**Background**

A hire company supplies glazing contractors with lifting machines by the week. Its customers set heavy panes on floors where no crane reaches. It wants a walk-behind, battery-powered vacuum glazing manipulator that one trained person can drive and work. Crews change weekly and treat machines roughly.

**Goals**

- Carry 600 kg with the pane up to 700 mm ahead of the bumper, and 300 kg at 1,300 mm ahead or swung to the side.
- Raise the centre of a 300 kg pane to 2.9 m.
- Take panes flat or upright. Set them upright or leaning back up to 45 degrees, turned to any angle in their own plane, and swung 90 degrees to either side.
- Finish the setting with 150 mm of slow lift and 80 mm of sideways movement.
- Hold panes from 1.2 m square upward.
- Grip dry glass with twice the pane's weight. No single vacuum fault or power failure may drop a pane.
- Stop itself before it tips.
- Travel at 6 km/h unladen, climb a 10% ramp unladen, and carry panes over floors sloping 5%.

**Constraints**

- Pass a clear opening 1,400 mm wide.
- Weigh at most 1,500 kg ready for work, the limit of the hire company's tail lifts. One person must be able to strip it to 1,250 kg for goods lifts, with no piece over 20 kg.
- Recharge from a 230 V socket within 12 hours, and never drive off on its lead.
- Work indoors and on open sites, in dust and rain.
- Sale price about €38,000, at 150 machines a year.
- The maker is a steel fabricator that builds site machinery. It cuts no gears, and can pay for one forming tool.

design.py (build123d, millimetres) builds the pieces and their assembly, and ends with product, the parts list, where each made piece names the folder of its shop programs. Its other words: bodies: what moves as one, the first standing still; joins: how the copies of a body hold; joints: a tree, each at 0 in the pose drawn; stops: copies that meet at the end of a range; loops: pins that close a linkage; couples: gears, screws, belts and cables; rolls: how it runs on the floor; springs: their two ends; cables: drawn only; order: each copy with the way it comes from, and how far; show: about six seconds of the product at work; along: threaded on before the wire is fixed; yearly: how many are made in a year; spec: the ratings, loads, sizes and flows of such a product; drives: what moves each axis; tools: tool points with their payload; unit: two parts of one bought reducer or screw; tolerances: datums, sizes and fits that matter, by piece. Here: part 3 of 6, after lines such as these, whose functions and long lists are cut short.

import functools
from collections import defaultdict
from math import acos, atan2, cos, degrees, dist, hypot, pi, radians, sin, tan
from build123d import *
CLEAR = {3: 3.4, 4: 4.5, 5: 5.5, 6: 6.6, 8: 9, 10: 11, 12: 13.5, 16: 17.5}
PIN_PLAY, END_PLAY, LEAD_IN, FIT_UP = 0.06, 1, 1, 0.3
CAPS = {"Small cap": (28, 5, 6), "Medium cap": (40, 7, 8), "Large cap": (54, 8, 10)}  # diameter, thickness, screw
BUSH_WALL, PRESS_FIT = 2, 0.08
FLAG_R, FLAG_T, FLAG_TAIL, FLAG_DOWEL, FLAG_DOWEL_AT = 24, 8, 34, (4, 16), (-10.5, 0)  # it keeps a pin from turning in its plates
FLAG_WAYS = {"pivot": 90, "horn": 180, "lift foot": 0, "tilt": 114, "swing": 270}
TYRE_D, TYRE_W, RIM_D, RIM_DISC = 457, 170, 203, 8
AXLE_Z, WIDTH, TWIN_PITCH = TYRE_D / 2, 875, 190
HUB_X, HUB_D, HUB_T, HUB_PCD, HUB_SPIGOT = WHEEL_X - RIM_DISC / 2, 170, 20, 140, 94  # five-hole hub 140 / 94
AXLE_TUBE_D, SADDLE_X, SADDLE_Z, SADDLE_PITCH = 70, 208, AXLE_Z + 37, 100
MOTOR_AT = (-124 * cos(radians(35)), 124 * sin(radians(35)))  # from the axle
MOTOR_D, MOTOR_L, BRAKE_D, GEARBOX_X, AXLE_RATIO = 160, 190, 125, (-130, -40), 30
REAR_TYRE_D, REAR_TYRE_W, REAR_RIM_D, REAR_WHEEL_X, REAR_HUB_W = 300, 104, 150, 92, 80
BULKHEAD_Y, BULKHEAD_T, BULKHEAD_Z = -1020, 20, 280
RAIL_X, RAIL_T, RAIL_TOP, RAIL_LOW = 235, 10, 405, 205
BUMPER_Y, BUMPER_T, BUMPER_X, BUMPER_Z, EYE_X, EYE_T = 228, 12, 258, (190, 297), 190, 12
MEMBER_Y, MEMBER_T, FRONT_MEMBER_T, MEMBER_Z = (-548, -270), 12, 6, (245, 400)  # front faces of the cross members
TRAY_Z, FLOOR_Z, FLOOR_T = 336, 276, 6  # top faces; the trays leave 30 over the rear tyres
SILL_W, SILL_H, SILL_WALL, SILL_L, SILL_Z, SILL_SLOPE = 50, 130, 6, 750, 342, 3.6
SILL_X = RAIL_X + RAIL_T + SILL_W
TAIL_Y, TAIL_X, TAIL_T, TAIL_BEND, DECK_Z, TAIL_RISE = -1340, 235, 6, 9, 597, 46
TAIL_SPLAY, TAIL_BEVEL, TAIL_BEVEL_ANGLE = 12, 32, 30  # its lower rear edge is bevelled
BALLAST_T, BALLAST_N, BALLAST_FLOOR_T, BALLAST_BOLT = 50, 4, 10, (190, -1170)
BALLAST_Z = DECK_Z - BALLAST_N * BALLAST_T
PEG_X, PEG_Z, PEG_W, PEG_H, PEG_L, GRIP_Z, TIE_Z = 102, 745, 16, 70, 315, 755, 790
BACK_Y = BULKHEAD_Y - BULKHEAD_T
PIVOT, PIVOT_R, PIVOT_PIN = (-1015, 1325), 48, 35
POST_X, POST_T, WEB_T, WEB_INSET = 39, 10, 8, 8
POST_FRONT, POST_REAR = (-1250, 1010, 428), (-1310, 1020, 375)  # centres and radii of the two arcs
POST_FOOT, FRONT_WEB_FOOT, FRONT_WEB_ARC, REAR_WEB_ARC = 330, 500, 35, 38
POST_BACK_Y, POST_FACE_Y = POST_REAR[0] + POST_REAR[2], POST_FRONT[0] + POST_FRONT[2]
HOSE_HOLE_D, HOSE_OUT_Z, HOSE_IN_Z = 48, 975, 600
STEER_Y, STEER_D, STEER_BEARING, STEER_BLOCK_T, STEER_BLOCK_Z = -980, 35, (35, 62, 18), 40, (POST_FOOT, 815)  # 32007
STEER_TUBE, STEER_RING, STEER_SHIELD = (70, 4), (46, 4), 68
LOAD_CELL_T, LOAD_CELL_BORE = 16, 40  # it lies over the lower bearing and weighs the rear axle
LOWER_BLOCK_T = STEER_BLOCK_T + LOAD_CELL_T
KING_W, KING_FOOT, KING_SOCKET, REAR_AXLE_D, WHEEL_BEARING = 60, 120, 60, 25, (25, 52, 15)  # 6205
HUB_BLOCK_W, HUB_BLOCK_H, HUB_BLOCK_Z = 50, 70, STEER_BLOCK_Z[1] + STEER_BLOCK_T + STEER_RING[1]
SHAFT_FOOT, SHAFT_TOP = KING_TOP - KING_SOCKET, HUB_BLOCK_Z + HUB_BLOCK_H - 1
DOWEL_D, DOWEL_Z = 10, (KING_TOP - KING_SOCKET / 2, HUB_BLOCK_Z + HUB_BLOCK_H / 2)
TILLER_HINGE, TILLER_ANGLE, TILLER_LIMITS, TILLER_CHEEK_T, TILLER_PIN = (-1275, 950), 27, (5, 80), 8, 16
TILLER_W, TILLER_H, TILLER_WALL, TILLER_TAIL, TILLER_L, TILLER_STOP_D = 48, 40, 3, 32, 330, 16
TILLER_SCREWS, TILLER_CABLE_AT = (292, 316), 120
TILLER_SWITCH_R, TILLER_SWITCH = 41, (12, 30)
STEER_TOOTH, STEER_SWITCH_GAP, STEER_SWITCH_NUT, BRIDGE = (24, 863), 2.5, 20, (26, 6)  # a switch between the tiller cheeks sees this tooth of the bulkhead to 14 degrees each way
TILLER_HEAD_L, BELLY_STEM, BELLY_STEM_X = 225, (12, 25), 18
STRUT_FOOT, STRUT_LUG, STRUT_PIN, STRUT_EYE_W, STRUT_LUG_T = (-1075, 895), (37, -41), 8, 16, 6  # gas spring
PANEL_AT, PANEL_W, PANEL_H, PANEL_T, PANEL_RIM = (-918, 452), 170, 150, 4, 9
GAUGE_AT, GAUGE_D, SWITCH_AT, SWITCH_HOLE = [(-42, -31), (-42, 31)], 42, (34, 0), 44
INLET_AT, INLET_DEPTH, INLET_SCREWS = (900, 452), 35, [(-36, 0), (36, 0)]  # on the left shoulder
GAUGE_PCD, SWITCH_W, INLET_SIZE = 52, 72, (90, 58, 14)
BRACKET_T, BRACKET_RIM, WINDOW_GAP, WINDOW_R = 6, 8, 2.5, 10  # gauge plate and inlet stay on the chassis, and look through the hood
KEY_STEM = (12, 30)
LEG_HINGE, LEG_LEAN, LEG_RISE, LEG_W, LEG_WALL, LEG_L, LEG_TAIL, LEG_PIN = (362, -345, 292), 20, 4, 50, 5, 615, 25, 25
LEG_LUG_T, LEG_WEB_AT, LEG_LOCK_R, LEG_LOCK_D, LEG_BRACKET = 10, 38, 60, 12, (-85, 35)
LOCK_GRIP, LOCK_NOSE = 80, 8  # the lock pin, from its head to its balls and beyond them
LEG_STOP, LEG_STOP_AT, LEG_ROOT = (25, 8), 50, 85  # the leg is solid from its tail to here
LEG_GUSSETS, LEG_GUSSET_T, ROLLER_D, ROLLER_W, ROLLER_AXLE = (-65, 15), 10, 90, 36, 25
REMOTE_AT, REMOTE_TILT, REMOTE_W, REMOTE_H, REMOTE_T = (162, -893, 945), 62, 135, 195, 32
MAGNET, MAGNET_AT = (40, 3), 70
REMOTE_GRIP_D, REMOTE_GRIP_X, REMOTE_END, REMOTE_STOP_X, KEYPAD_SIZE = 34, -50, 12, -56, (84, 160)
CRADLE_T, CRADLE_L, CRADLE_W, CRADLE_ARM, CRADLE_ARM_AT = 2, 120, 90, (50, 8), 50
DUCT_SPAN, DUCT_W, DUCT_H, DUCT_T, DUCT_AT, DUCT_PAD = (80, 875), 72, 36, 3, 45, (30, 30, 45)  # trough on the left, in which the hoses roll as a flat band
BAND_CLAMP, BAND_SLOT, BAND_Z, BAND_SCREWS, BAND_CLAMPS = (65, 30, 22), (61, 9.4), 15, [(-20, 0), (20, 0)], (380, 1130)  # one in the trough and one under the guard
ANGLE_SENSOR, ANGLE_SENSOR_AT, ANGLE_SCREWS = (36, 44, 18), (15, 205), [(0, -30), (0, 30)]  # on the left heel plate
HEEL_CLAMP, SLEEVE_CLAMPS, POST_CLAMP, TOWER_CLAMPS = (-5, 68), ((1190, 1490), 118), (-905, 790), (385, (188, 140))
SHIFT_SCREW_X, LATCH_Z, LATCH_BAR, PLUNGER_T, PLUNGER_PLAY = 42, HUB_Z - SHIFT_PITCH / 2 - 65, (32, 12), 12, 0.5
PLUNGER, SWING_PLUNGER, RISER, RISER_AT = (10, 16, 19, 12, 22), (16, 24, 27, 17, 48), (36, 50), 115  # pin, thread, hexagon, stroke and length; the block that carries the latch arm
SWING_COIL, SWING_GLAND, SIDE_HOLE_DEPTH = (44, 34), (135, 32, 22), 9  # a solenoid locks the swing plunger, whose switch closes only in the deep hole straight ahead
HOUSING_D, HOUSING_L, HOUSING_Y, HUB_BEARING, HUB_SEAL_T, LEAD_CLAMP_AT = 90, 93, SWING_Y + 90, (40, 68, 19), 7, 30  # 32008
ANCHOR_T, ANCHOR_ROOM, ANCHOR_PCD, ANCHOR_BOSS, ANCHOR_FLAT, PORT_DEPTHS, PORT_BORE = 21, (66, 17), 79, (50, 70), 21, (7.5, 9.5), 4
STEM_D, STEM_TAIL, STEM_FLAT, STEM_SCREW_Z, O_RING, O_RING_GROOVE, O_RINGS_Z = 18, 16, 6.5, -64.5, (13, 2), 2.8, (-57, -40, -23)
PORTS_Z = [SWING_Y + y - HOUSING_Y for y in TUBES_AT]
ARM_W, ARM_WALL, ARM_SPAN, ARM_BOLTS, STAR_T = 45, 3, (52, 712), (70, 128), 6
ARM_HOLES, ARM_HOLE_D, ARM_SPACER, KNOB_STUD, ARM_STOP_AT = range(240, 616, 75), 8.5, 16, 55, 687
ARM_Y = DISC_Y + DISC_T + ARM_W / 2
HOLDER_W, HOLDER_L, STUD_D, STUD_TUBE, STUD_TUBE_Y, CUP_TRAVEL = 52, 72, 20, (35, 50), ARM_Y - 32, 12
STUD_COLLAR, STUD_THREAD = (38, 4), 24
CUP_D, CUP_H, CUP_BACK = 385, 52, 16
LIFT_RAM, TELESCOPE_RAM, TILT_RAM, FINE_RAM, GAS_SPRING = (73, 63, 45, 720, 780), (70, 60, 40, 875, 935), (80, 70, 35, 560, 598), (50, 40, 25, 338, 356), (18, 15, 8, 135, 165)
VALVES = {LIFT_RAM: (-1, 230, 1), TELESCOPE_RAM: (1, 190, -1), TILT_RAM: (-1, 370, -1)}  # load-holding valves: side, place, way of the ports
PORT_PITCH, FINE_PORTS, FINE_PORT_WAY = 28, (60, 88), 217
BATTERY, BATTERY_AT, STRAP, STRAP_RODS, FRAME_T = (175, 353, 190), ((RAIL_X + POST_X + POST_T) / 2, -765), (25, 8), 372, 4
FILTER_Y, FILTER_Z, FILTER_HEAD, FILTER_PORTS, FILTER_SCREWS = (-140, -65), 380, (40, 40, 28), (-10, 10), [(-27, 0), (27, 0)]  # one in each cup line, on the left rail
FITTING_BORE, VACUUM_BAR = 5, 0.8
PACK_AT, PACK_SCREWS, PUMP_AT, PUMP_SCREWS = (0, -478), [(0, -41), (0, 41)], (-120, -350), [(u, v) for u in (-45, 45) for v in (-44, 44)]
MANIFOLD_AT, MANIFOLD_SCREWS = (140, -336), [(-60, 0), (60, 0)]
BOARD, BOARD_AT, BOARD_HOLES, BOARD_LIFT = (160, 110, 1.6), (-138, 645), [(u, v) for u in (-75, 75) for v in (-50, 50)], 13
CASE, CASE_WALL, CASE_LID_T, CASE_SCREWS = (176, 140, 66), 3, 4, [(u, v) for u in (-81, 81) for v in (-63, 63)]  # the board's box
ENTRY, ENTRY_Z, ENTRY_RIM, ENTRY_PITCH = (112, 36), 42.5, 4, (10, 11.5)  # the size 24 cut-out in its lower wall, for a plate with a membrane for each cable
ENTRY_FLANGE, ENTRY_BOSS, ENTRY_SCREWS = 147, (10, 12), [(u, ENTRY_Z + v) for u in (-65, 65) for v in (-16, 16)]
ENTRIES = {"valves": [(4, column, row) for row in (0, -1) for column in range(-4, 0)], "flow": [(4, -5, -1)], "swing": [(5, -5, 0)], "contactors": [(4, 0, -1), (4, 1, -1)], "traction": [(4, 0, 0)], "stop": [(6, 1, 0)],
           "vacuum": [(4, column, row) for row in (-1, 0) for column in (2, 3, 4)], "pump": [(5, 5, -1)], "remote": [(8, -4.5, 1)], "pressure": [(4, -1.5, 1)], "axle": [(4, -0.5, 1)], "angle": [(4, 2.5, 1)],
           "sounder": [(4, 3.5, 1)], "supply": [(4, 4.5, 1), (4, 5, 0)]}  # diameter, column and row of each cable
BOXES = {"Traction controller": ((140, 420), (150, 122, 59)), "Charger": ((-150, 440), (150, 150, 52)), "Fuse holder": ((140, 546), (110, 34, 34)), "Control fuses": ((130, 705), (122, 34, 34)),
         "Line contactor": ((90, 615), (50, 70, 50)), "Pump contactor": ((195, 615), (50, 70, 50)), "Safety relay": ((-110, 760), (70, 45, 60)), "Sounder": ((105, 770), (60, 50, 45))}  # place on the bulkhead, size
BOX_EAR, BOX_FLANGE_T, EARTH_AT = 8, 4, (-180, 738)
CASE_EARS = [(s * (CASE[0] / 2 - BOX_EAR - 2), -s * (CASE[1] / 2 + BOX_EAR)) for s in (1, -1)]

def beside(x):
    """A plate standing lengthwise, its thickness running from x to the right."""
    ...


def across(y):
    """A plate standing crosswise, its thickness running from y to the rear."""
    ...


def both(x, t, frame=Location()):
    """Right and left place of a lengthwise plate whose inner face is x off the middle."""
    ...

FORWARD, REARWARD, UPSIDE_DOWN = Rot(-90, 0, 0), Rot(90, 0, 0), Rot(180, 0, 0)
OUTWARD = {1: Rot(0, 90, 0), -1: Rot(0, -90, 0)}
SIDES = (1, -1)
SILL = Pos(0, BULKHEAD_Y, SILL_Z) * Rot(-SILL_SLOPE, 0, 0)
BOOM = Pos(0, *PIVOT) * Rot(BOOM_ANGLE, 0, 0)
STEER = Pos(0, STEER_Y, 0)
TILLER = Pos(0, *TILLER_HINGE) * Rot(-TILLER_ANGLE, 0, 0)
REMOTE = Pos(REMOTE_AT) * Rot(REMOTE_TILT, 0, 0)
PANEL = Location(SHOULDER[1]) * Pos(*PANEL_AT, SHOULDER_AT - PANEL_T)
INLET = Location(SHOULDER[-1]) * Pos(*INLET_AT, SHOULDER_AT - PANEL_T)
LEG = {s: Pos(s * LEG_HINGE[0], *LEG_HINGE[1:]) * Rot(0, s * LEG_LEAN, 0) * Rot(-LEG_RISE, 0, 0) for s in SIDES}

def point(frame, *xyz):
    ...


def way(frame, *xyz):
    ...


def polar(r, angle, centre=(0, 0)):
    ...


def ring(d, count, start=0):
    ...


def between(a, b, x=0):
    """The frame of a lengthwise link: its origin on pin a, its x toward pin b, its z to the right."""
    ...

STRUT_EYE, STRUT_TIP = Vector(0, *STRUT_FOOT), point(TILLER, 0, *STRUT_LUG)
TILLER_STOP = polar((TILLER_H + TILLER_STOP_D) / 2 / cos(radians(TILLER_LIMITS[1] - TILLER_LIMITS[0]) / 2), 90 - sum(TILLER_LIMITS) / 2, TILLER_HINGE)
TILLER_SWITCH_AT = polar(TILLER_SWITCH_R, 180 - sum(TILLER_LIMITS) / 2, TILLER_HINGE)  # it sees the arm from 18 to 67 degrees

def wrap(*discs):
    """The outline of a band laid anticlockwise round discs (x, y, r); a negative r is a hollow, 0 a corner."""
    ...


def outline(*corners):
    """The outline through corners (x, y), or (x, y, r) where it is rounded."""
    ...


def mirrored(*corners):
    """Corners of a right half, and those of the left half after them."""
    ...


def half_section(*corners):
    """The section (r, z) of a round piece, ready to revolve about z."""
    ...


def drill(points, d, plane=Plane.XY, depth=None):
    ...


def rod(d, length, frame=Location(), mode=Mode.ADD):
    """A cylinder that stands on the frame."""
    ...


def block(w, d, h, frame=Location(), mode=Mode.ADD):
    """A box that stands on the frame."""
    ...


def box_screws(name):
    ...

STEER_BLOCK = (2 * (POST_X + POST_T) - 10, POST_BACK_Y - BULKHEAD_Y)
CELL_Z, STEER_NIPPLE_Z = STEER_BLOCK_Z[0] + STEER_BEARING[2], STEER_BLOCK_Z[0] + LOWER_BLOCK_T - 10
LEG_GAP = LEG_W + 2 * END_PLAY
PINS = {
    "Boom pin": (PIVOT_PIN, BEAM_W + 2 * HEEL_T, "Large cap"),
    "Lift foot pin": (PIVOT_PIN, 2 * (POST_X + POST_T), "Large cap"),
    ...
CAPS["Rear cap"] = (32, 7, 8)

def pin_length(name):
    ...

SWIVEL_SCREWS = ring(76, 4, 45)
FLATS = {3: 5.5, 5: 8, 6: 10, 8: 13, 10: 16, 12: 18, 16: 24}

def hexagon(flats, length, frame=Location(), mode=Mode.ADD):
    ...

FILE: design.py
def make_tyre(d, w, rim, bead, lugs):
    """A solid tyre with staggered grooves from both shoulders."""
    r, z = d / 2, w / 2
    half = [(rim / 2, bead), (rim / 2 + 16, bead), (rim / 2 + 0.45 * (r - rim / 2), z, 0.15 * w), (r - 0.02 * w, z - 0.06 * w, 0.16 * w)]
    with BuildPart() as part:
        revolve(half_section(*half, (r + 0.2, 0, w), *((c[0], -c[1], *c[2:]) for c in half[::-1])), Axis.Z)
        groove = outline((-0.02 * w, -0.03 * w), (0.22 * w, 0.01 * w), (0.52 * w, -0.05 * w), (0.52 * w, 0.06 * w), (0.22 * w, 0.085 * w), (-0.02 * w, 0.03 * w))
        cutter = extrude(Plane((r - 0.07 * w, 0, 0.03 * w), (0, 0, 1), (1, 0, 0)) * groove, 0.1 * w, mode=Mode.PRIVATE)
        add([Rot(0, 0, 360 * (k + side / 2) / lugs) * Rot(180 * side, 0, 0) * cutter for k in range(lugs) for side in (0, 1)], mode=Mode.SUBTRACT)
    return part.part


def make_front_rim():
    r = RIM_D / 2
    half = [((HUB_SPIGOT + FIT_UP) / 2, RIM_DISC / 2), (r - 5, RIM_DISC / 2, 3), (r - 5, 73, 6), (r + 14, 73), (r + 14, 68), (r, 68)]
    with BuildPart() as part:
        revolve(half_section(*half, *((c[0], -c[1], *c[2:]) for c in half[::-1])), Axis.Z)
        drill(ring(HUB_PCD, 5), CLEAR[12])
    return part.part


def make_rear_rim():
    r, seat, z = REAR_RIM_D / 2, (WHEEL_BEARING[1] - 0.02) / 2, REAR_HUB_W / 2
    half = [(seat - 3, z - WHEEL_BEARING[2]), (seat, z - WHEEL_BEARING[2]), (seat, z), (seat + 6, z), (seat + 6, 14, 6), (r - 4, 14, 8), (r - 4, z + 6, 4), (r + 9, z + 6), (r + 9, z + 2), (r, z + 2)]
    with BuildPart() as part:
        revolve(half_section(*half, *((c[0], -c[1], *c[2:]) for c in half[::-1])), Axis.Z)
    return part.part


# The transaxle's pieces lie in a lengthwise plane through the axle: x forward, y up, z to the right.
CROWN_X, SHAFT_D = sum(GEARBOX_X) / 2, 45  # the half-shafts run in 6209 bearings


def make_axle_housing():
    end = HUB_X - HUB_T - 2
    with BuildPart() as part:
        rod(AXLE_TUBE_D, 2 * end, Pos(0, 0, -end))
        extrude(Plane.XY.offset(GEARBOX_X[0]) * wrap((0, 0, 110), (*MOTOR_AT, 70)), GEARBOX_X[1] - GEARBOX_X[0])
        extrude(Plane.XY.offset(CROWN_X - 8) * wrap((0, 0, 120), (*MOTOR_AT, 80)), 16)
        for s in SIDES:
            block(SADDLE_PITCH + 36, 30, 44, Pos(0, SADDLE_Z - AXLE_Z - 15, s * SADDLE_X - 22))
            rod(104, 55, Pos(0, 0, s * (end - 27.5) - 27.5))
            drill([(u * SADDLE_PITCH / 2, s * SADDLE_X) for u in SIDES], 12, Plane.XZ.offset(AXLE_Z - SADDLE_Z), 30)
        extrude(Plane.XY.offset(GEARBOX_X[0] + 12) * wrap((0, 0, 104), (*MOTOR_AT, 40)), GEARBOX_X[1] - GEARBOX_X[0] - 24, mode=Mode.SUBTRACT)
        drill([(0, 0)], SHAFT_D + 0.1)
        drill([MOTOR_AT], 20.1, Plane.XY.offset(GEARBOX_X[1]), 20)
    return part.part


def make_half_shaft(side):
    """From the middle of the differential outward, with half of its cage."""
    start, r = side * CROWN_X + 0.5, SHAFT_D / 2
    with BuildPart() as part:
        revolve(half_section((0, start), (r, start), (r, HUB_X - HUB_T), (HUB_D / 2, HUB_X - HUB_T), (HUB_D / 2, HUB_X), (HUB_SPIGOT / 2, HUB_X), (HUB_SPIGOT / 2, HUB_X + 12), (0, HUB_X + 12)), Axis.Z)
        drill(ring(HUB_PCD, 5), 12)
        rod(200, 30, Pos(0, 0, start))
    return part.part


def make_motor_stator():
    with BuildPart() as part:
        rod(MOTOR_D, MOTOR_L)
        rod(MOTOR_D + 8, 14)
        rod(MOTOR_D + 5, 30, Pos(0, 0, MOTOR_L - 50))
        rod(119, MOTOR_L - 30, Pos(0, 0, 15), Mode.SUBTRACT)
        drill([(0, 0)], 20.1)
        for u in (-15, 15):
            rod(8, 16, Pos(u, MOTOR_D / 2 - 4, MOTOR_L - 62) * FORWARD)
    return part.part


def make_motor_rotor():
    with BuildPart() as part:
        rod(20, MOTOR_L + 60, Pos(0, 0, -40))
        rod(46, 60, Pos(0, 0, CROWN_X - GEARBOX_X[1] - 30))
        rod(118, 120, Pos(0, 0, 15.5))
        rod(50, 39, Pos(0, 0, 135.5))
    return part.part


def make_brake():
    with BuildPart() as part:
        rod(BRAKE_D, 32)
        drill([(0, 0)], 20.1, depth=22)
    return part.part


def eye(pin, outer, width, nipple):
    rod(outer, width, Pos(0, 0, -width / 2))
    if nipple is not None:
        rod(6, outer / 2 + 8, Rot(0, 0, nipple) * OUTWARD[1])
    drill([(0, 0)], pin)


def make_barrel(ram, pin, eye_d, eye_w, nipple=None):
    """Along x from the pin; a pipe runs from the load-holding valve to the gland."""
    outer, bore, stem, length, _ = ram
    start = eye_d / 2 + 9
    with BuildPart() as part:
        rod(min(outer, eye_w, eye_d) - 4, start, OUTWARD[1])
        eye(pin, eye_d, eye_w, nipple)
        rod(outer, length - start, Pos(start, 0, 0) * OUTWARD[1])
        if ram is LIFT_RAM:
            rod(outer + 11, 70, Pos(length - 70, 0, 0) * OUTWARD[1])
        if ram in VALVES:
            side, at, toward = VALVES[ram]
            block(80, 34, 44, Pos(at, side * (outer / 2 + 13), -22))
            rod(10, length - 30 - at, Pos(at, side * (outer / 2 + 12), 0) * OUTWARD[1])
            rod(20, 26, Pos(length - 30, side * (outer / 2 - 5), 0) * Rot(-90 * side, 0, 0))
            for s in SIDES:
                hexagon(13, 30, Pos(at + 40 * toward, side * (outer / 2 + 19), s * PORT_PITCH / 2) * OUTWARD[toward])
        rod(bore, length - start - 34, Pos(start + 6, 0, 0) * OUTWARD[1], Mode.SUBTRACT)
        rod(stem + 0.1, 40, Pos(length - 40, 0, 0) * OUTWARD[1], Mode.SUBTRACT)
    return part.part


def make_ram_rod(ram, foot_d, pin, eye_d, eye_w, nipple=None):
    """From its own pin back along -x to the piston."""
    _, bore, stem, _, closed = ram
    length = closed - foot_d / 2 - 15
    with BuildPart() as part:
        rod(stem, length, OUTWARD[-1])
        rod(bore - 0.1, bore / 2, Pos(-length, 0, 0) * OUTWARD[1])
        eye(pin, eye_d, eye_w, nipple)
    return part.part


def make_fine_barrel():
    outer, bore, stem, length, _ = FINE_RAM
    with BuildPart() as part:
        rod(outer, length)
        for z in FINE_PORTS:
            hexagon(16, 18, Rot(0, 0, FINE_PORT_WAY) * Pos(outer / 2 - 4, 0, z) * OUTWARD[1])
        rod(bore, length - 60, Pos(0, 0, 30), Mode.SUBTRACT)
        drill([(0, 0)], stem + 0.1, Plane.XY.offset(length), 40)
        drill([(0, 0)], 12, depth=24)
    return part.part


def make_fine_rod():
    _, bore, stem, _, closed = FINE_RAM
    with BuildPart() as part:
        rod(stem, closed - 30, UPSIDE_DOWN)
        rod(bore - 0.1, 25, Pos(0, 0, 30 - closed))
        drill([(0, 0)], 12, depth=24)
    return part.part


def make_plunger_body(size):
    pin, screw, flats, travel, length = size
    with BuildPart() as part:
        rod(screw, PLUNGER_T, UPSIDE_DOWN)
        hexagon(flats, 8)
        rod(flats - 2, length)
        if size is SWING_PLUNGER:
            rod(*SWING_COIL, Pos(0, 0, length - SWING_COIL[1] - 2))
            rod(10, SWING_GLAND[1], Rot(0, 0, -SWING_GLAND[0]) * Pos(0, 0, SWING_GLAND[2]) * OUTWARD[1])
        drill([(0, 0)], pin + 0.1)
        rod(pin + 3, travel + 3, Pos(0, 0, 2), Mode.SUBTRACT)
    return part.part


def make_plunger_pin(size):
    r, tip, knob = size[0] / 2, -PLUNGER_T - size[3], size[4] + 0.5
    with BuildPart() as part:
        revolve(half_section((0, tip), (r - 1, tip), (r, tip + 1), (r, 2), (r + 1.4, 2), (r + 1.4, 5), (r, 5), (r, knob), (r + 5, knob), (r + 4, knob + 10.5),
                             (r + 10, knob + 14.5, 2), (r + 10, knob + 23.5, 5), (0, knob + 23.5)), Axis.Z)
    return part.part


def make_lock_pin():
    length = LOCK_GRIP + LOCK_NOSE
    with BuildPart() as part:
        revolve(half_section((0, -length), (5, -length), (LEG_LOCK_D / 2, 1 - length), (LEG_LOCK_D / 2, 0), (10, 0), (7, 8), (7, 16), (13, 20), (13, 25, 2), (4, 25), (4, 30), (0, 30)), Axis.Z)
    return part.part


def make_star_knob():
    """Its M8 stud ends at z = 0."""
    with BuildPart() as part:
        rod(8, KNOB_STUD)
        rod(17, 12, Pos(0, 0, KNOB_STUD))
        rod(40, 12, Pos(0, 0, KNOB_STUD + 11))
        drill(ring(48, 7), 14)
    return part.part


def make_tube_plug():
    with BuildPart() as part:
        with BuildSketch():
            RectangleRounded(ARM_W, ARM_W, 2 * ARM_WALL)
        extrude(amount=5)
        with BuildSketch():
            RectangleRounded(ARM_W - 2 * ARM_WALL + PRESS_FIT, ARM_W - 2 * ARM_WALL + PRESS_FIT, ARM_WALL)
        extrude(amount=-14)
    return part.part


CUP_PORT, CUP_PORT_Z = (70, 95), CUP_BACK - 31


def make_cup_plate():
    z = CUP_BACK
    with BuildPart() as part:
        revolve(half_section((STUD_D / 2, 0), (19, 0), (19, z - 8), (38, z - 8), (38, z), (150, z + 5), (166, z + 5), (166, z + 17), (0, z + 17), (0, STUD_THREAD + 3), (STUD_D / 2, STUD_THREAD + 3)), Axis.Z)
        for spot in ring(58, 4, 45):
            hexagon(10, 5, Pos(*spot, z - 12))
        hexagon(19, 24, Pos(*CUP_PORT, z - 17))
        rod(14, 14, Pos(*CUP_PORT, CUP_PORT_Z))
    return part.part


def make_cup_seal():
    r, z = CUP_D / 2, CUP_BACK
    with BuildPart() as part:
        revolve(half_section((160, z + 5), (160, z), (177, z, 8), (r, z + 23, 10), (r, CUP_H), (r - 8, CUP_H), (174, z + 23), (160, z + 21), (160, z + 17), (166, z + 17), (166, z + 5)), Axis.Z)
    return part.part


SWIVEL_Y, SWIVEL_H, SWIVEL_PORTS = ARM_Y + ARM_W / 2 + STAR_T, 46, (16, 22)


def make_swivel_stem():
    """Each of its two passages opens into a groove of the tail, between O-rings; a set screw on the flat keeps it from turning."""
    start, shoulder, end = END_PLAY - ANCHOR_BOSS[1], END_PLAY - ANCHOR_ROOM[1], SWIVEL_Y + SWIVEL_H - 6 - HOUSING_Y
    r, root = STEM_TAIL / 2 - 0.05, O_RING[0] / 2
    grooves = sorted([*((z, O_RING_GROOVE / 2) for z in O_RINGS_Z), *((z, 3) for z in PORTS_Z)])
    with BuildPart() as part:
        revolve(half_section((0, start), (r - 0.5, start), (r, start + 0.5), *(c for z, w in grooves for c in ((r, z - w), (root, z - w), (root, z + w), (r, z + w))),
                             (r, shoulder), (STEM_D / 2, shoulder), (STEM_D / 2, end), (0, end)), Axis.Z)
        block(4, STEM_TAIL, 2 * (STEM_SCREW_Z - start) - 1, Pos(STEM_FLAT + 2, 0, start), Mode.SUBTRACT)
        for z, plane in zip(PORTS_Z, (Plane.XZ.offset(root), Plane.XZ.offset(-root))):
            drill([(0, z)], PORT_BORE, plane, PORT_BORE)
    return part.part


def make_o_ring():
    with BuildPart() as part:
        Torus(sum(O_RING) / 2, O_RING[1] / 2)
    return part.part


def make_swivel_body():
    with BuildPart() as part:
        rod(90, 5)
        rod(56, SWIVEL_H)
        for k in range(4):
            rod(13, 14, Rot(0, 0, 90 * k) * Pos(26, 0, SWIVEL_PORTS[k % 2]) * OUTWARD[1])
        drill([(0, 0)], STEM_D + 0.1, depth=SWIVEL_H - 5)
        drill(SWIVEL_SCREWS, CLEAR[6])
    return part.part


def make_tiller_head():
    """Along z from the arm's end: a pod between two hand loops."""
    with BuildPart() as part:
        extrude(Plane.XZ * outline(*mirrored((32, 0), (58, 110, 60), (58, TILLER_HEAD_L, 25))), 32, both=True)
        fillet([e for e in part.edges() if abs(e.center().Y) > 31 and e.center().Z > 1], 14)
        for s in SIDES:
            with BuildLine(Plane.XZ, mode=Mode.PRIVATE) as loop:
                FilletPolyline((s * 20, 40), (s * 165, 90), (s * 180, 195), (s * 30, 195), radius=42)
            sweep(Face(Wire.make_circle(14, Plane(loop.line @ 0, z_dir=loop.line % 0))), loop.line)
            rod(46, 22, Pos(s * 56, 0, 195) * OUTWARD[s])
        with BuildSketch():
            RectangleRounded(TILLER_W - 2 * TILLER_WALL - 0.2, TILLER_H - 2 * TILLER_WALL - 0.2, TILLER_WALL + 0.5)
        extrude(amount=-50)
        drill([(s * BELLY_STEM_X, 0) for s in SIDES], BELLY_STEM[0], Plane.XY.offset(TILLER_HEAD_L), BELLY_STEM[1])
        drill([(0, z - TILLER_L) for z in TILLER_SCREWS], 6, Plane.XZ.offset(TILLER_WALL - TILLER_H / 2), 14)
    return part.part


def make_belly_switch():
    with BuildPart() as part:
        block(64, 34, 24)
        fillet([e for e in part.edges() if e.center().Z > 1], 10)
        for s in SIDES:
            rod(BELLY_STEM[0], BELLY_STEM[1], Pos(s * BELLY_STEM_X, 0, 0) * UPSIDE_DOWN)
    return part.part


def make_proximity_switch(nut):
    with BuildPart() as part:
        rod(*TILLER_SWITCH)
        hexagon(17, 4, Pos(0, 0, nut))
    return part.part


def make_angle_sensor():
    """Its lead leaves toward -x."""
    w, _, depth = ANGLE_SENSOR
    with BuildPart() as part:
        block(*ANGLE_SENSOR)
        fillet(part.edges().filter_by(Axis.Z), 5)
        extrude(wrap(*((*p, BOX_EAR) for p in ANGLE_SCREWS)), BOX_FLANGE_T)
        rod(10, 10, Pos(-w / 2, 0, depth / 2) * OUTWARD[-1])
        drill(ANGLE_SCREWS, CLEAR[5])
    return part.part


def make_hose_clamp(size):
    """A ring on a foot, whose stud points to -z; the hose runs along y."""
    bore, stand, stud, length = size
    with BuildPart() as part:
        rod(stud, length, UPSIDE_DOWN)
        hexagon(FLATS[stud], stand - bore / 2)
        rod(bore + 5, FLATS[stud] + 3, Pos(0, -(FLATS[stud] + 3) / 2, stand) * FORWARD)
        drill([(0, stand)], bore, Plane.XZ)
    return part.part


def make_band_clamp():
    """Six hoses and the swing lock's lead lie side by side in its slot, along y."""
    with BuildPart() as part:
        block(*BAND_CLAMP)
        chamfer(part.edges().filter_by(Axis.Y).group_by(Axis.Z)[0], DUCT_T)
        with BuildSketch(Plane.XZ):
            with Locations((0, BAND_Z)):
                SlotOverall(*BAND_SLOT)
        extrude(amount=BAND_CLAMP[1], both=True, mode=Mode.SUBTRACT)
        drill(BAND_SCREWS, 5, depth=9)
    return part.part


def make_grommet():
    r, bore = HOSE_HOLE_D / 2 + 0.15, HOSE_HOLE_D / 2 - 4
    with BuildPart() as part:
        revolve(half_section((bore, -POST_T), (r, -POST_T), (r, 0), (r + 5, 0), (r + 5, 3, 2), (bore, 3, 2)), Axis.Z)
    return part.part


def make_earth_stud():
    with BuildPart() as part:
        rod(5, 22, Pos(0, 0, -8))
        hexagon(FLATS[5], 9)
    return part.part


def make_remote_case():
    """A flat case with a round, fluted grip along its left edge."""
    grip = (REMOTE_GRIP_X, REMOTE_GRIP_D / 2 + 1)
    with BuildPart() as part:
        with BuildSketch(Plane.XZ.offset(-REMOTE_END)):
            with Locations((0, REMOTE_T / 2)):
                RectangleRounded(REMOTE_W - 4, REMOTE_T, 9)
            with Locations(grip):
                Circle(REMOTE_GRIP_D / 2)
            with Locations(*(polar(REMOTE_GRIP_D / 2 + 0.4, a, grip) for a in range(70, 111, 20))):
                Circle(1, mode=Mode.SUBTRACT)
        extrude(amount=2 * REMOTE_END - REMOTE_H)
    return part.part


def make_remote_end():
    """Centred on the case's end; one carries the stop button, the other the lead's gland."""
    with BuildPart() as part:
        with BuildSketch():
            RectangleRounded(REMOTE_W, REMOTE_T, 8)
        extrude(amount=REMOTE_END)
        chamfer(part.edges().group_by(Axis.Z)[-1], 2)
        rod(16, 2 * REMOTE_END, Pos(REMOTE_STOP_X, 0, 0))
    return part.part


def make_keypad():
    """Eight pairs of keys, three for the speed, and the two round ones that release the vacuum, beside a field of lamps."""
    with BuildPart() as part:
        block(*KEYPAD_SIZE, 1, Pos(0, 0, -1.5))
        with BuildSketch(Plane.XY.offset(-0.5)):
            with Locations((0, -30)):
                with GridLocations(44, 24, 2, 4):
                    with GridLocations(17, 0, 2, 1):
                        RectangleRounded(16, 15, 2)
            for k in range(3):
                with Locations((14 * (k - 1), 29 + 1.5 * k)):
                    RectangleRounded(12, 6 + 3 * k, 1.5)
            with Locations(*((s * 34, 58) for s in SIDES)):
                Circle(5.5)
            with Locations((0, 60)):
                RectangleRounded(48, 34, 4)
        extrude(amount=2.5)
        drill([(-17, 50), (-3, 50), (3, 50), (17, 50), (-12, 68), (4, 70), (14, 70)], 3, Plane.XY.offset(2), 1)
    return part.part


def make_magnet():
    with BuildPart() as part:
        rod(*MAGNET)
    return part.part


def make_remote_body():
    with BuildPart() as part:
        add(make_remote_case())
        add(KEYPAD * make_keypad(), mode=Mode.SUBTRACT)
        rod(MAGNET[0] + 0.2, MAGNET[1], Pos(0, MAGNET_AT, 0), Mode.SUBTRACT)
    return part.part


KEYPAD = Pos(13, REMOTE_H / 2, REMOTE_T)


def make_stop_button():
    with BuildPart() as part:
        revolve(half_section((0, 0), (8, 0), (13, 4), (13, 12, 3), (0, 12)), Axis.Z)
    return part.part


def make_gauge():
    with BuildPart() as part:
        revolve(half_section((0, -40), (6, -40), (6, -24), (GAUGE_D / 2, -24), (GAUGE_D / 2, 0), (30, 0), (30, 2), (22.5, 2), (22.5, 7), (20, 7), (20, 5), (0, 5)), Axis.Z)
        block(18, 1.5, 1, Rot(0, 0, 40) * Pos(7, 0, 5))
        drill(ring(GAUGE_PCD, 3), CLEAR[3])
    return part.part

def make_main_switch():
    with BuildPart() as part:
        with BuildSketch():
            RectangleRounded(SWITCH_W - 4, SWITCH_W - 4, 10)
        extrude(amount=2)
        rod(52, 8)
        rod(SWITCH_HOLE, 40, UPSIDE_DOWN)
        for u in (-12, 12):
            rod(10, 16, Pos(u, 0, -56))
        drill(ring(SWITCH_W, 4, 45), CLEAR[3])
        rod(*KEY_STEM, Pos(0, 0, 8) * UPSIDE_DOWN, Mode.SUBTRACT)
    return part.part


def make_charging_inlet():
    length, width, height = INLET_SIZE
    with BuildPart() as part:
        ear = length / 2 - INLET_SCREWS[1][0]
        extrude(wrap((*INLET_SCREWS[0], ear), (0, -0.01, width / 2), (*INLET_SCREWS[1], ear), (0, 0.01, width / 2)), PANEL_T)
        rod(SWITCH_HOLE, INLET_DEPTH, UPSIDE_DOWN)
        rod(SWITCH_HOLE + 2, height - PANEL_T)
        drill([(0, 0)], 38, Plane.XY.offset(PANEL_T), 22)
        for u in (-9.5, 9.5):
            rod(4.8, 19, Pos(u, 0, PANEL_T - 22))
        drill(INLET_SCREWS, CLEAR[5])
    return part.part


def make_inlet_lid():
    """Shut by its spring; the hinge is at its upper edge."""
    with BuildPart() as part:
        rod(SWITCH_HOLE + 6, PANEL_T)
        block(24, 8, PANEL_T, Pos(0, SWITCH_HOLE / 2 + 3, 0))
        chamfer(part.edges().group_by(Axis.Z)[-1], 1)
    return part.part


def make_switch_key():
    with BuildPart() as part:
        rod(28, 10)
        rod(*KEY_STEM, UPSIDE_DOWN)
        extrude(Plane.XY.offset(10) * wrap((0, -14, 8), (0, 26, 5)), 14)
    return part.part


BATTERY_POSTS = [(55, s * 140) for s in SIDES]


def make_battery():
    with BuildPart() as part:
        block(*BATTERY)
        fillet(part.edges().filter_by(Axis.Z), 8)
        for spot in BATTERY_POSTS:
            rod(18, 18, Pos(*spot, BATTERY[2]))
    return part.part


def make_box(name):
    """A unit with two ears, and two or four terminal posts on its face."""
    w, h, depth = BOXES[name][1]
    ears = [(x - BOXES[name][0][0], z - BOXES[name][0][1]) for x, z in box_screws(name)]
    with BuildPart() as part:
        block(w, h, depth - 10)
        fillet(part.edges().filter_by(Axis.Z), 5)
        extrude(wrap((*ears[0], BOX_EAR), (*ears[1], BOX_EAR)), BOX_FLANGE_T)
        for u in box_posts(name):
            rod(8, 10, Pos(u, -0.25 * h, depth - 10))
        drill(ears, CLEAR[5])
    return part.part


def box_posts(name):
    w = BOXES[name][1][0]
    return (-45, -15, 15, 45) if w > 120 else (-0.28 * w, 0.28 * w)


def make_control_box():
    w, h, depth = CASE
    with BuildPart() as part:
        with BuildSketch():
            RectangleRounded(w, h, 7)
        extrude(amount=depth)
        extrude(wrap(*((*p, BOX_EAR) for p in CASE_EARS)), BOX_FLANGE_T)
        with BuildSketch(Plane.XY.offset(CASE_WALL)):
            Rectangle(w - 2 * CASE_WALL, h - 2 * CASE_WALL)
            with Locations(*CASE_SCREWS):
                RectangleRounded(12, 12, 4, mode=Mode.SUBTRACT)
        extrude(amount=depth, mode=Mode.SUBTRACT)
        for spot in BOARD_HOLES:
            rod(6.5, BOARD_LIFT, Pos(*spot))
        drill(BOARD_HOLES, 3, Plane.XY.offset(BOARD_LIFT), 7)
        drill(CASE_SCREWS, 5, Plane.XY.offset(depth), 12)
        drill(CASE_EARS, CLEAR[5])
        wall = Plane.XZ.offset(h / 2)
        with BuildSketch(wall):
            with Locations((0, ENTRY_Z)):
                RectangleRounded(*ENTRY, 2)
        extrude(amount=-CASE_WALL, mode=Mode.SUBTRACT)
        for spot in ENTRY_SCREWS:
            rod(*ENTRY_BOSS, Location(wall) * Pos(*spot) * UPSIDE_DOWN)
        drill(ENTRY_SCREWS, 5, wall, ENTRY_BOSS[1] - 2)
    return part.part


def entry_hole(column, row):
    return column * ENTRY_PITCH[0], ENTRY_Z + row * ENTRY_PITCH[1]


def make_entry_plate():
    """In the box's frame. Each cable pierces a membrane of its own, which seals and grips it."""
    face = Plane.XZ.offset(CASE[1] / 2)
    with BuildPart() as part:
        for size, depth in (((ENTRY_FLANGE, ENTRY[1] + 2 * ENTRY_RIM), ENTRY_RIM), (ENTRY, -CASE_WALL)):
            with BuildSketch(face):
                with Locations((0, ENTRY_Z)):
                    RectangleRounded(*size, 2)
            extrude(amount=depth)
        drill(ENTRY_SCREWS, CLEAR[5], face)
        for d, *spot in (entry for entries in ENTRIES.values() for entry in entries):
            drill([entry_hole(*spot)], d, face)
    return part.part


def make_control_lid():
    with BuildPart() as part:
        with BuildSketch():
            RectangleRounded(*CASE[:2], 7)
        extrude(amount=CASE_LID_T)
        chamfer(part.edges().group_by(Axis.Z)[-1], 1)
        drill(CASE_SCREWS, CLEAR[5])
    return part.part


PACK_H, VALVES_H, FLOW_COIL, VALVE_ROWS = 128, 64, (24, 50), [28 * (k - 1.5) for k in range(4)]
OIL_TANK, OIL_DOME = (178, 130, 148), (120, 190)  # it is taller beyond the valves' coils; the four rods displace 2.3 l
PUMP_AXIS, MOTOR_SCREWS, VALVE_SCREWS = 70, [(u * 47, v * 47) for u in SIDES for v in SIDES], [(0, s * 28) for s in SIDES]


def make_power_pack():
    with BuildPart() as part:
        block(100, 112, PACK_H)
        with BuildSketch(Plane.YZ.offset(50)):
            with Locations((0, 4 + OIL_TANK[2] / 2)):
                RectangleRounded(*OIL_TANK[1:], 20)
        extrude(amount=OIL_TANK[0])
        with BuildSketch(Plane.YZ.offset(50 + OIL_TANK[0])):
            with Locations((0, 4 + OIL_DOME[1] / 2)):
                RectangleRounded(OIL_TANK[1], OIL_DOME[1], 20)
        extrude(amount=-OIL_DOME[0])
        rod(30, 24, Pos(205, 0, OIL_DOME[1]))
        drill(PACK_SCREWS, 10, depth=24)
        drill(VALVE_SCREWS, 6, Plane.XY.offset(PACK_H), 20)
        drill([(u, PUMP_AXIS + v) for u, v in MOTOR_SCREWS], 6, Plane.YZ.offset(-50), 14)
    return part.part


def make_pump_motor():
    with BuildPart() as part:
        block(112, 112, 10)
        drill(MOTOR_SCREWS, CLEAR[6])
        rod(112, 165)
        rod(120, 26, Pos(0, 0, 130))
        for v in (-16, 16):
            rod(8, 20, Pos(52, v, 110) * OUTWARD[1])
    return part.part


def make_valve_bank():
    with BuildPart() as part:
        block(90, 112, VALVES_H)
        for v in VALVE_ROWS:
            for s in SIDES:
                rod(26, 50, Pos(s * 45, v, 42) * OUTWARD[s])
                hexagon(15, 16, Pos(s * 22, v, VALVES_H))
        rod(*FLOW_COIL, Pos(0, 0, VALVES_H))
        drill(VALVE_SCREWS, CLEAR[6])
    return part.part


def make_vacuum_pump():
    with BuildPart() as part:
        block(106, 104, 4)
        block(72, 68, 82, Pos(0, 0, 4))
        rod(70, 64, Pos(-36, 0, 46) * OUTWARD[-1])
        block(80, 72, 20, Pos(0, 0, 86))
        for u, v in ring(84, 4, 45):
            rod(8, 3, Pos(u, v, 106))
        drill(PUMP_SCREWS, CLEAR[6])
        drill([(0, 96)], 10, Plane.YZ.offset(40), 10)
    return part.part


def make_vacuum_filter():
    """Along z from the pump's inlet, its bowl toward +x."""
    with BuildPart() as part:
        rod(10, 8, UPSIDE_DOWN)
        rod(14, 56)
        block(22, 26, 26, Pos(0, 0, 15))
        rod(30, 42, Pos(11, 0, 28) * OUTWARD[1])
    return part.part


def make_line_filter():
    """On a wall, with its two tube ports toward +y and its bowl and drain cock below."""
    w, depth, h = FILTER_HEAD
    axis = Pos(0, 0, depth / 2)
    with BuildPart() as part:
        block(w, h, depth)
        fillet(part.edges().filter_by(Axis.Y).group_by(Axis.Z)[-1], 6)
        extrude(wrap(*((*p, BOX_EAR) for p in FILTER_SCREWS)), BOX_FLANGE_T)
        for u in FILTER_PORTS:
            rod(13, h / 2 + 12, axis * Pos(u, 0, 0) * FORWARD)
        for d, length in ((w - 4, 66), (10, 80)):
            rod(d, length, axis * REARWARD)
        drill([(u, depth / 2) for u in FILTER_PORTS], FITTING_BORE, Plane.XZ.offset(-h / 2 - 12), 12)
        drill(FILTER_SCREWS, CLEAR[5])
    return part.part


VACUUM_SWITCHES, TANK_SWITCHES, MANIFOLD_W, MANIFOLD_H = [(s * 30, -2) for s in SIDES], [(s * 30, 33) for s in SIDES], 100, 36


def make_manifold():
    with BuildPart() as part:
        block(140, 24, 6)
        block(MANIFOLD_W, MANIFOLD_W, MANIFOLD_H)
        for s in SIDES:
            block(30, 26, 40, Pos(s * 30, -35, MANIFOLD_H))
        drill(MANIFOLD_SCREWS, CLEAR[6])
        drill(VACUUM_SWITCHES + TANK_SWITCHES, 10, Plane.XY.offset(MANIFOLD_H), 10)
    return part.part


def make_vacuum_switch():
    with BuildPart() as part:
        rod(10, 8, UPSIDE_DOWN)
        hexagon(14, 8)
        rod(32, 30, Pos(0, 0, 8))
        rod(26, 20, Pos(0, 0, 38))
    return part.part


def make_fitting():
    with BuildPart() as part:
        rod(10, 6, UPSIDE_DOWN)
        hexagon(14, 5)
        rod(13, 16)
        drill([(0, 0)], FITTING_BORE)
    return part.part


def make_drain_plug():
    with BuildPart() as part:
        rod(10, 8, UPSIDE_DOWN)
        rod(14, 3)
        hexagon(5, -4, Pos(0, 0, 3), Mode.SUBTRACT)
    return part.part


# Where each copy sits, what it moves with, how it is joined and when it goes in

PLACES, BODIES, JOINS, ORDER = defaultdict(list), defaultdict(list), [], []
UP, DOWN, FRONT, REAR, RIGHT, LEFT = (0, 0, 1), (0, 0, -1), (0, 1, 0), (0, -1, 0), (1, 0, 0), (-1, 0, 0)
ALONG, OVER = way(BOOM, 0, 1, 0), way(BOOM, 0, 0, 1)
SIDE_NAME = {1: "right", -1: "left"}
SPOTS = {}


def place(piece, body, *spots):
    names = [f"{piece}-{len(PLACES[piece]) + k + 1}" for k in range(len(spots))]
    PLACES[piece] += spots
    BODIES[body] += names
    SPOTS.update(zip(names, spots))
    return names


def put(names, come=None, travel=100, steps=ORDER):
    """One step a copy. It comes from its own +z, from "out" beside the machine, or from the way given."""
    for name in names:
        spot = SPOTS[name]
        direction = way(spot, 0, 0, 1) if come is None else (RIGHT if spot.position.X > -1 else LEFT) if come == "out" else come
        steps.append({"put": [name], "from": [round(c, 5) for c in direction], "travel": travel})
    return names


def put_unit(names, come, travel=100, steps=ORDER):
    steps.append({"put": list(names), "from": [round(c, 5) for c in come], "travel": travel})
    return names


def put_group(name, inner, come, travel, steps=ORDER):
    steps.append({"group": name, "steps": inner})
    put_unit(["@" + name], come, travel, steps)


def join(how, these, those):
    """Copy to copy where there are as many of each, else each to each."""
    JOINS.extend([a, b, how] for a, b in (zip(these, those) if len(these) == len(those) else ((a, b) for a in these for b in those)))


def weld(these, *others):
    for those in others:
        join("weld", these, those)
    return these


def screws(piece, body, frame, points, lift=0, steps=ORDER):
    return put(place(piece, body, *(frame * Pos(*p, lift) for p in points)), travel=60, steps=steps)


def close_pin(cap, body, end, steps=ORDER):
    put(place(cap, body, end), travel=20, steps=steps)
    return screws(f"M{CAPS[cap][2]} cap screw, thread lock", body, end, [(0, 0)], CAPS[cap][1], steps)


def pin(piece, body, middle, steps=ORDER):
    """A pin along the frame's z, with a cap and screw at each end."""
    names = put(place(piece, body, middle), travel=pin_length(piece) + 10, steps=steps)
    for turn in (Location(), UPSIDE_DOWN):
        close_pin(PINS[piece][2], body, middle * turn * Pos(0, 0, pin_length(piece) / 2), steps)
    return names


def flagged_pin(piece, body, middle, name, steps=ORDER):
    """The pin goes in from the frame's -z with its flag, which is doweled to it and screwed to the nearest plate."""
    middle, inner = middle * Rot(0, 0, FLAG_WAYS[name]), []
    face = middle * Pos(0, 0, -PINS[piece][1] / 2) * UPSIDE_DOWN
    names = put(place(piece, body, middle * Pos(0, 0, END_PLAY / 2)), steps=inner)
    join("press", screws("Flag dowel", body, face, [FLAG_DOWEL_AT], FLAG_T - FLAG_DOWEL[1] - 1, inner), names)
    put(place("Pin flag", body, face), travel=20, steps=inner)
    screws("Flag centre screw, thread lock", body, face, [(0, 0)], FLAG_T, inner)
    put_group(f"{name} pin", inner, way(face, 0, 0, 1), pin_length(piece) + 10, steps)
    screws("Flag screw, thread lock", body, face, [(FLAG_TAIL, 0)], FLAG_T, steps)
    close_pin(PINS[piece][2], body, middle * Pos(0, 0, (pin_length(piece) + END_PLAY) / 2), steps)


def crosswise(spot):
    return Pos(spot) * OUTWARD[1]


def bushes(piece, body, hosts, spots, steps):
    """Each is pressed in from its own -z."""
    names = place(piece, body, *spots)
    for name in names:
        put([name], way(SPOTS[name], 0, 0, -1), 65, steps)
    join("press", names, hosts)
    return names


def inward(frame, spot, x):
    return [frame * Pos(s * x, *spot) * OUTWARD[-s] for s in SIDES]


def bearing(piece, inner_body, outer_body, spot, steps=ORDER, travel=40):
    rings = place(piece + " inner ring", inner_body, spot) + place(piece + " outer ring", outer_body, spot)
    return put_unit(rings, way(spot, 0, 0, 1), travel, steps)


def cylinder(name, bodies, a, b, come, travel, steps=ORDER):
    frame = between(a, b)
    return put_unit(place(name + " barrel", bodies[0], frame) + place(name + " rod", bodies[1], frame * Pos((b - a).length, 0, 0)), come, travel, steps)


# Chassis weldment (MAG fillets)
cheeks = put(place("Post cheek", "frame", beside(POST_X)), UP)
front_web = put(place("Post front web", "frame", Location(Plane((0, POST_FACE_Y - WEB_INSET, POST_FRONT[1]), UP, REAR))), LEFT)
rear_web = put(place("Post rear web", "frame", Location(Plane((0, POST_BACK_Y + WEB_INSET + WEB_T, POST_REAR[1]), UP, REAR))), LEFT)
cheeks += put(place("Post cheek", "frame", beside(-POST_X - POST_T)), LEFT)
weld(cheeks, front_web, rear_web)
steps = []
lower_block = put(place("Lower steering block", "frame", STEER * Pos(0, 0, STEER_BLOCK_Z[0] + LOWER_BLOCK_T) * Rot(0, 180, 0)), UP, steps=steps)
steer_tube = put(place("Steering tube", "frame", STEER * Pos(0, 0, STEER_BLOCK_Z[0] + LOWER_BLOCK_T)), steps=steps)
upper_block = put(place("Upper steering block", "frame", STEER * Pos(0, 0, STEER_BLOCK_Z[1])), steps=steps)
weld(steer_tube, lower_block, upper_block)
put_group("steering head", steps, REAR, 100)
weld(cheeks, lower_block, upper_block)
bulkhead = weld(put(place("Bulkhead", "frame", across(BULKHEAD_Y)), REAR), lower_block, upper_block, cheeks)
mid_member = weld(put(place("Cross member", "frame", across(MEMBER_Y[0])), FRONT), cheeks)
rails = weld(put(place("Rail", "frame", *both(RAIL_X, RAIL_T)), "out"), bulkhead, mid_member)
trays = weld(put(place("Battery tray", "frame", *(Pos(s * BATTERY_AT[0], 0, TRAY_Z - FLOOR_T) for s in SIDES)), DOWN), rails, cheeks, mid_member)
weld(put(place("Battery frame", "frame", *(Pos(s * BATTERY_AT[0], BATTERY_AT[1], TRAY_Z) for s in SIDES)), UP, 150), trays)
front_member = weld(put(place("Front cross member", "frame", across(MEMBER_Y[1])), UP, 200), rails)
floor = weld(put(place("Floor", "frame", Pos(0, 0, FLOOR_Z - FLOOR_T)), DOWN), rails, mid_member, front_member)
weld(put(place("Axle seat", "frame", *(Pos(0, 0, SADDLE_Z) * Rot(0, 0, -90 * s) for s in SIDES)), UP, 200), rails)
bumper = weld(put(place("Bumper", "frame", across(BUMPER_Y + BUMPER_T)), FRONT), rails)
weld(put(place("Lifting eye", "frame", *both(EYE_X, EYE_T, Pos(0, BUMPER_Y + BUMPER_T, sum(BUMPER_Z) / 2))), FRONT), bumper)
sills = weld(put(place("Right sill", "frame", SILL), RIGHT) + put(place("Left sill", "frame", SILL), LEFT), rails, bulkhead)
sill_end = point(SILL, 0, SILL_L, 0)
weld(put(place("Sill cap", "frame", *(Pos(s * (SILL_X - SILL_W / 2), sill_end.Y + SILL_WALL, sill_end.Z) * REARWARD for s in SIDES)), FRONT), sills)
tail = weld(put(place("Tail shell", "frame", Location()), REAR), bulkhead)
ballast_floor = weld(put(place("Ballast floor", "frame", Pos(0, 0, BALLAST_Z - BALLAST_FLOOR_T)), DOWN, 150), tail, bulkhead)
weld(put(place("Tail bevel", "frame", Pos(0, TAIL_Y + TAIL_T, BULKHEAD_Z + TAIL_BEVEL) * Rot(-TAIL_BEVEL_ANGLE, 0, 0)), DOWN, 60), tail)
weld(put(place("Weight peg", "frame", *(Pos(s * PEG_X, BACK_Y, PEG_Z) * REARWARD for s in SIDES)), REAR), bulkhead)
cradle_arm = weld(put(place("Cradle arm", "frame", REMOTE * Pos(POST_X + POST_T - REMOTE_AT[0], CRADLE_ARM_AT, -CRADLE_T - CRADLE_ARM[1] / 2) * beside(0)), RIGHT), cheeks[:1])
cradle = weld(put(place("Remote cradle", "frame", REMOTE)), cradle_arm)
weld(put(place("Gauge bracket", "frame", PANEL * Pos(0, 0, -BRACKET_T)) + place("Inlet bracket", "frame", INLET * Pos(0, 0, -BRACKET_T))), bulkhead)
leg_lugs, leg_stops = {}, {}
for s, sill in zip(SIDES, sills):
    gussets = weld(put(place("Outrigger gusset", "frame", *(Pos(s * SILL_X, LEG_HINGE[1] + y, LEG_HINGE[2]) * Rot(0, 0, 90 - 90 * s) * across(LEG_GUSSET_T / 2) for y in LEG_GUSSETS)), (s, 0, 0)), [sill])
    web = weld(put(place("Outrigger web", "frame", LEG[s] * Pos(-s * (LEG_WEB_AT + LEG_LUG_T / 2), sum(LEG_BRACKET) / 2, 0) * beside(-LEG_LUG_T / 2)), (s, 0, 0)), gussets)
    leg_lugs[s] = weld(put(place("Outrigger lug", "frame", *(LEG[s] * Rot(0, 90 - 90 * s, 0) * Pos(0, 0, z) for z in (LEG_GAP / 2, -LEG_GAP / 2 - LEG_LUG_T))), way(LEG[s], s, 0, 0)), web)
    leg_stops[s] = weld(put(place("Outrigger stop", "frame", LEG[s] * Pos(s * LEG_STOP_AT, (LEG_W + LEG_STOP[1]) / 2, -LEG_GAP / 2)), way(LEG[s], s, 0, 0)), leg_lugs[s])
bushes("Post bush", "frame", cheeks, inward(Location(), PIVOT, POST_X + POST_T), ORDER)
POST_Y = (POST_BACK_Y + POST_FACE_Y) / 2
join("press", put(place("Hose grommet", "frame", Pos(-POST_X - POST_T, POST_Y, HOSE_IN_Z) * OUTWARD[-1], Pos(0, POST_BACK_Y + WEB_INSET, HOSE_OUT_Z) * REARWARD), travel=20), cheeks[1:] + rear_web)
put(place("Cable clamp", "frame", *(Pos(s * (POST_X + POST_T), *POST_CLAMP) * Rot(90, 0, 0) * OUTWARD[s] for s in SIDES)), travel=20)
put(place("Grease nipple", "frame", STEER * Pos(-STEER_BLOCK[0] / 2, 0, STEER_NIPPLE_Z) * OUTWARD[-1]), travel=20)

# Steering and rear wheels
put(place("Load cell", "frame", STEER * Pos(0, 0, CELL_Z)), DOWN, 50)
CELL_LEAD = STEER * Pos(-STEER_BEARING[1] / 2, 0, CELL_Z + LOAD_CELL_T / 2) * OUTWARD[-1]
ORDER.append({"put": place("Load cell plug", "frame", CELL_LEAD), "path": [[-30, 0, 0], [0, 0, 600]]})
bearing("Steering bearing", "steering", "frame", STEER * Pos(0, 0, CELL_Z) * UPSIDE_DOWN)
bearing("Steering bearing", "steering", "frame", STEER * Pos(0, 0, STEER_BLOCK_Z[1] + STEER_BLOCK_T - STEER_BEARING[2]))
steps = []
put(place("King post", "steering", STEER * Pos(0, 0, KING_FOOT)), steps=steps)
shaft = put(place("Steering shaft", "steering", STEER * Pos(0, 0, SHAFT_FOOT)), steps=steps)
join("press", put(place("Cross dowel", "steering", STEER * Pos(-25, 0, DOWEL_Z[0]) * OUTWARD[1]), steps=steps), shaft)
put(place("Steering ring", "steering", STEER * Pos(0, 0, POST_FOOT) * UPSIDE_DOWN), UP, 700, steps=steps)
put(place("Rear axle", "steering", crosswise((0, STEER_Y, REAR_TYRE_D / 2))), travel=200, steps=steps)
rear_tyres = {}
for s in SIDES:
    body, stub, wheel = f"{SIDE_NAME[s]} rear wheel", STEER * Pos(0, 0, REAR_TYRE_D / 2) * OUTWARD[s], []
    inner, outer = REAR_WHEEL_X - REAR_HUB_W / 2, REAR_WHEEL_X + REAR_HUB_W / 2
    put(place("Axle spacer", "steering", stub * Pos(0, 0, KING_W / 2)), travel=120, steps=steps)
    rear_tyres[s] = put_unit(place("Rear tyre", body, stub * Pos(0, 0, REAR_WHEEL_X)) + place("Rear rim", body, stub * Pos(0, 0, REAR_WHEEL_X)), UP, steps=wheel)
    join("press", bearing("Wheel bearing", "steering", body, stub * Pos(0, 0, inner + WHEEL_BEARING[2]) * UPSIDE_DOWN, wheel)[1:], rear_tyres[s][1:])
    put(place("Bearing spacer", "steering", stub * Pos(0, 0, inner + WHEEL_BEARING[2])), steps=wheel)
    join("press", bearing("Wheel bearing", "steering", body, stub * Pos(0, 0, outer - WHEEL_BEARING[2]), wheel)[1:], rear_tyres[s][1:])
    put_group(body, wheel, (s, 0, 0), 120, steps)
    close_pin("Rear cap", "steering", stub * Pos(0, 0, outer), steps)
put_group("steering shaft", steps, DOWN, 700)
put(place("Steering ring", "steering", STEER * Pos(0, 0, HUB_BLOCK_Z - STEER_RING[1])), travel=90)

# Tiller
steps, arm_steps = [], []
tiller_hub = put(place("Tiller hub", "steering", STEER * Pos(0, 0, HUB_BLOCK_Z)), steps=steps)
tiller_cheeks = weld(put(place("Tiller cheek", "steering", *both(HUB_BLOCK_W / 2, TILLER_CHEEK_T)), "out", steps=steps), tiller_hub)
tiller_stop = weld(put(place("Tiller stop", "steering", crosswise((0, *TILLER_STOP))), steps=steps), tiller_cheeks)
STEER_SENSOR = Pos(0, BULKHEAD_Y - BULKHEAD_T / 2, STEER_TOOTH[1] + STEER_SWITCH_GAP)
weld(put(place("Switch bridge", "steering", STEER_SENSOR * Pos(0, 0, STEER_SWITCH_NUT - BRIDGE[1])), DOWN, steps=steps), tiller_cheeks)
put_group("tiller foot", steps, UP, 80)
close_pin("Large cap", "steering", STEER * Pos(0, 0, HUB_BLOCK_Z + HUB_BLOCK_H))
join("press", put(place("Cross dowel", "steering", STEER * Pos(0, 25, DOWEL_Z[1]) * REARWARD), travel=60), shaft)
tiller_arm = put(place("Tiller arm", "tiller", TILLER * REARWARD), steps=arm_steps)
strut_lugs = weld(put(place("Strut lug", "tiller", *both(STRUT_EYE_W / 2 + 0.5, STRUT_LUG_T, TILLER)), DOWN, steps=arm_steps), tiller_arm)
grip = TILLER * REARWARD * Pos(0, 0, TILLER_L)
put_unit(place("Tiller head", "tiller", grip) + place("Belly switch", "tiller", grip * Pos(0, 0, TILLER_HEAD_L)), way(grip, 0, 0, 1), steps=arm_steps)
screws("Tiller head screw", "tiller", TILLER, [(0, -z) for z in TILLER_SCREWS], TILLER_H / 2, arm_steps)
gas_spring = cylinder("Gas spring", ("strut barrel", "strut rod"), STRUT_EYE, STRUT_TIP, DOWN, 60, arm_steps)
join("press", put(place("Strut tip dowel", "tiller", Pos(STRUT_TIP) * Pos(-14, 0, 0) * OUTWARD[1]), travel=60, steps=arm_steps), strut_lugs)
put_group("tiller", arm_steps, REAR, 280)
pin("Tiller pin", "steering", crosswise((0, *TILLER_HINGE)))
TILLER_SENSOR = Pos(-HUB_BLOCK_W / 2 - 0.5, *TILLER_SWITCH_AT) * OUTWARD[-1]
put(place("Tiller switch", "steering", TILLER_SENSOR) + place("Steering switch", "steering", STEER_SENSOR), travel=30)
join("press", put(place("Strut foot dowel", "steering", Pos(STRUT_EYE) * Pos(-32.5, 0, 0) * OUTWARD[1]), travel=80), tiller_cheeks)

# Drive axle and front wheels
AXLE = Pos(0, 0, AXLE_Z)
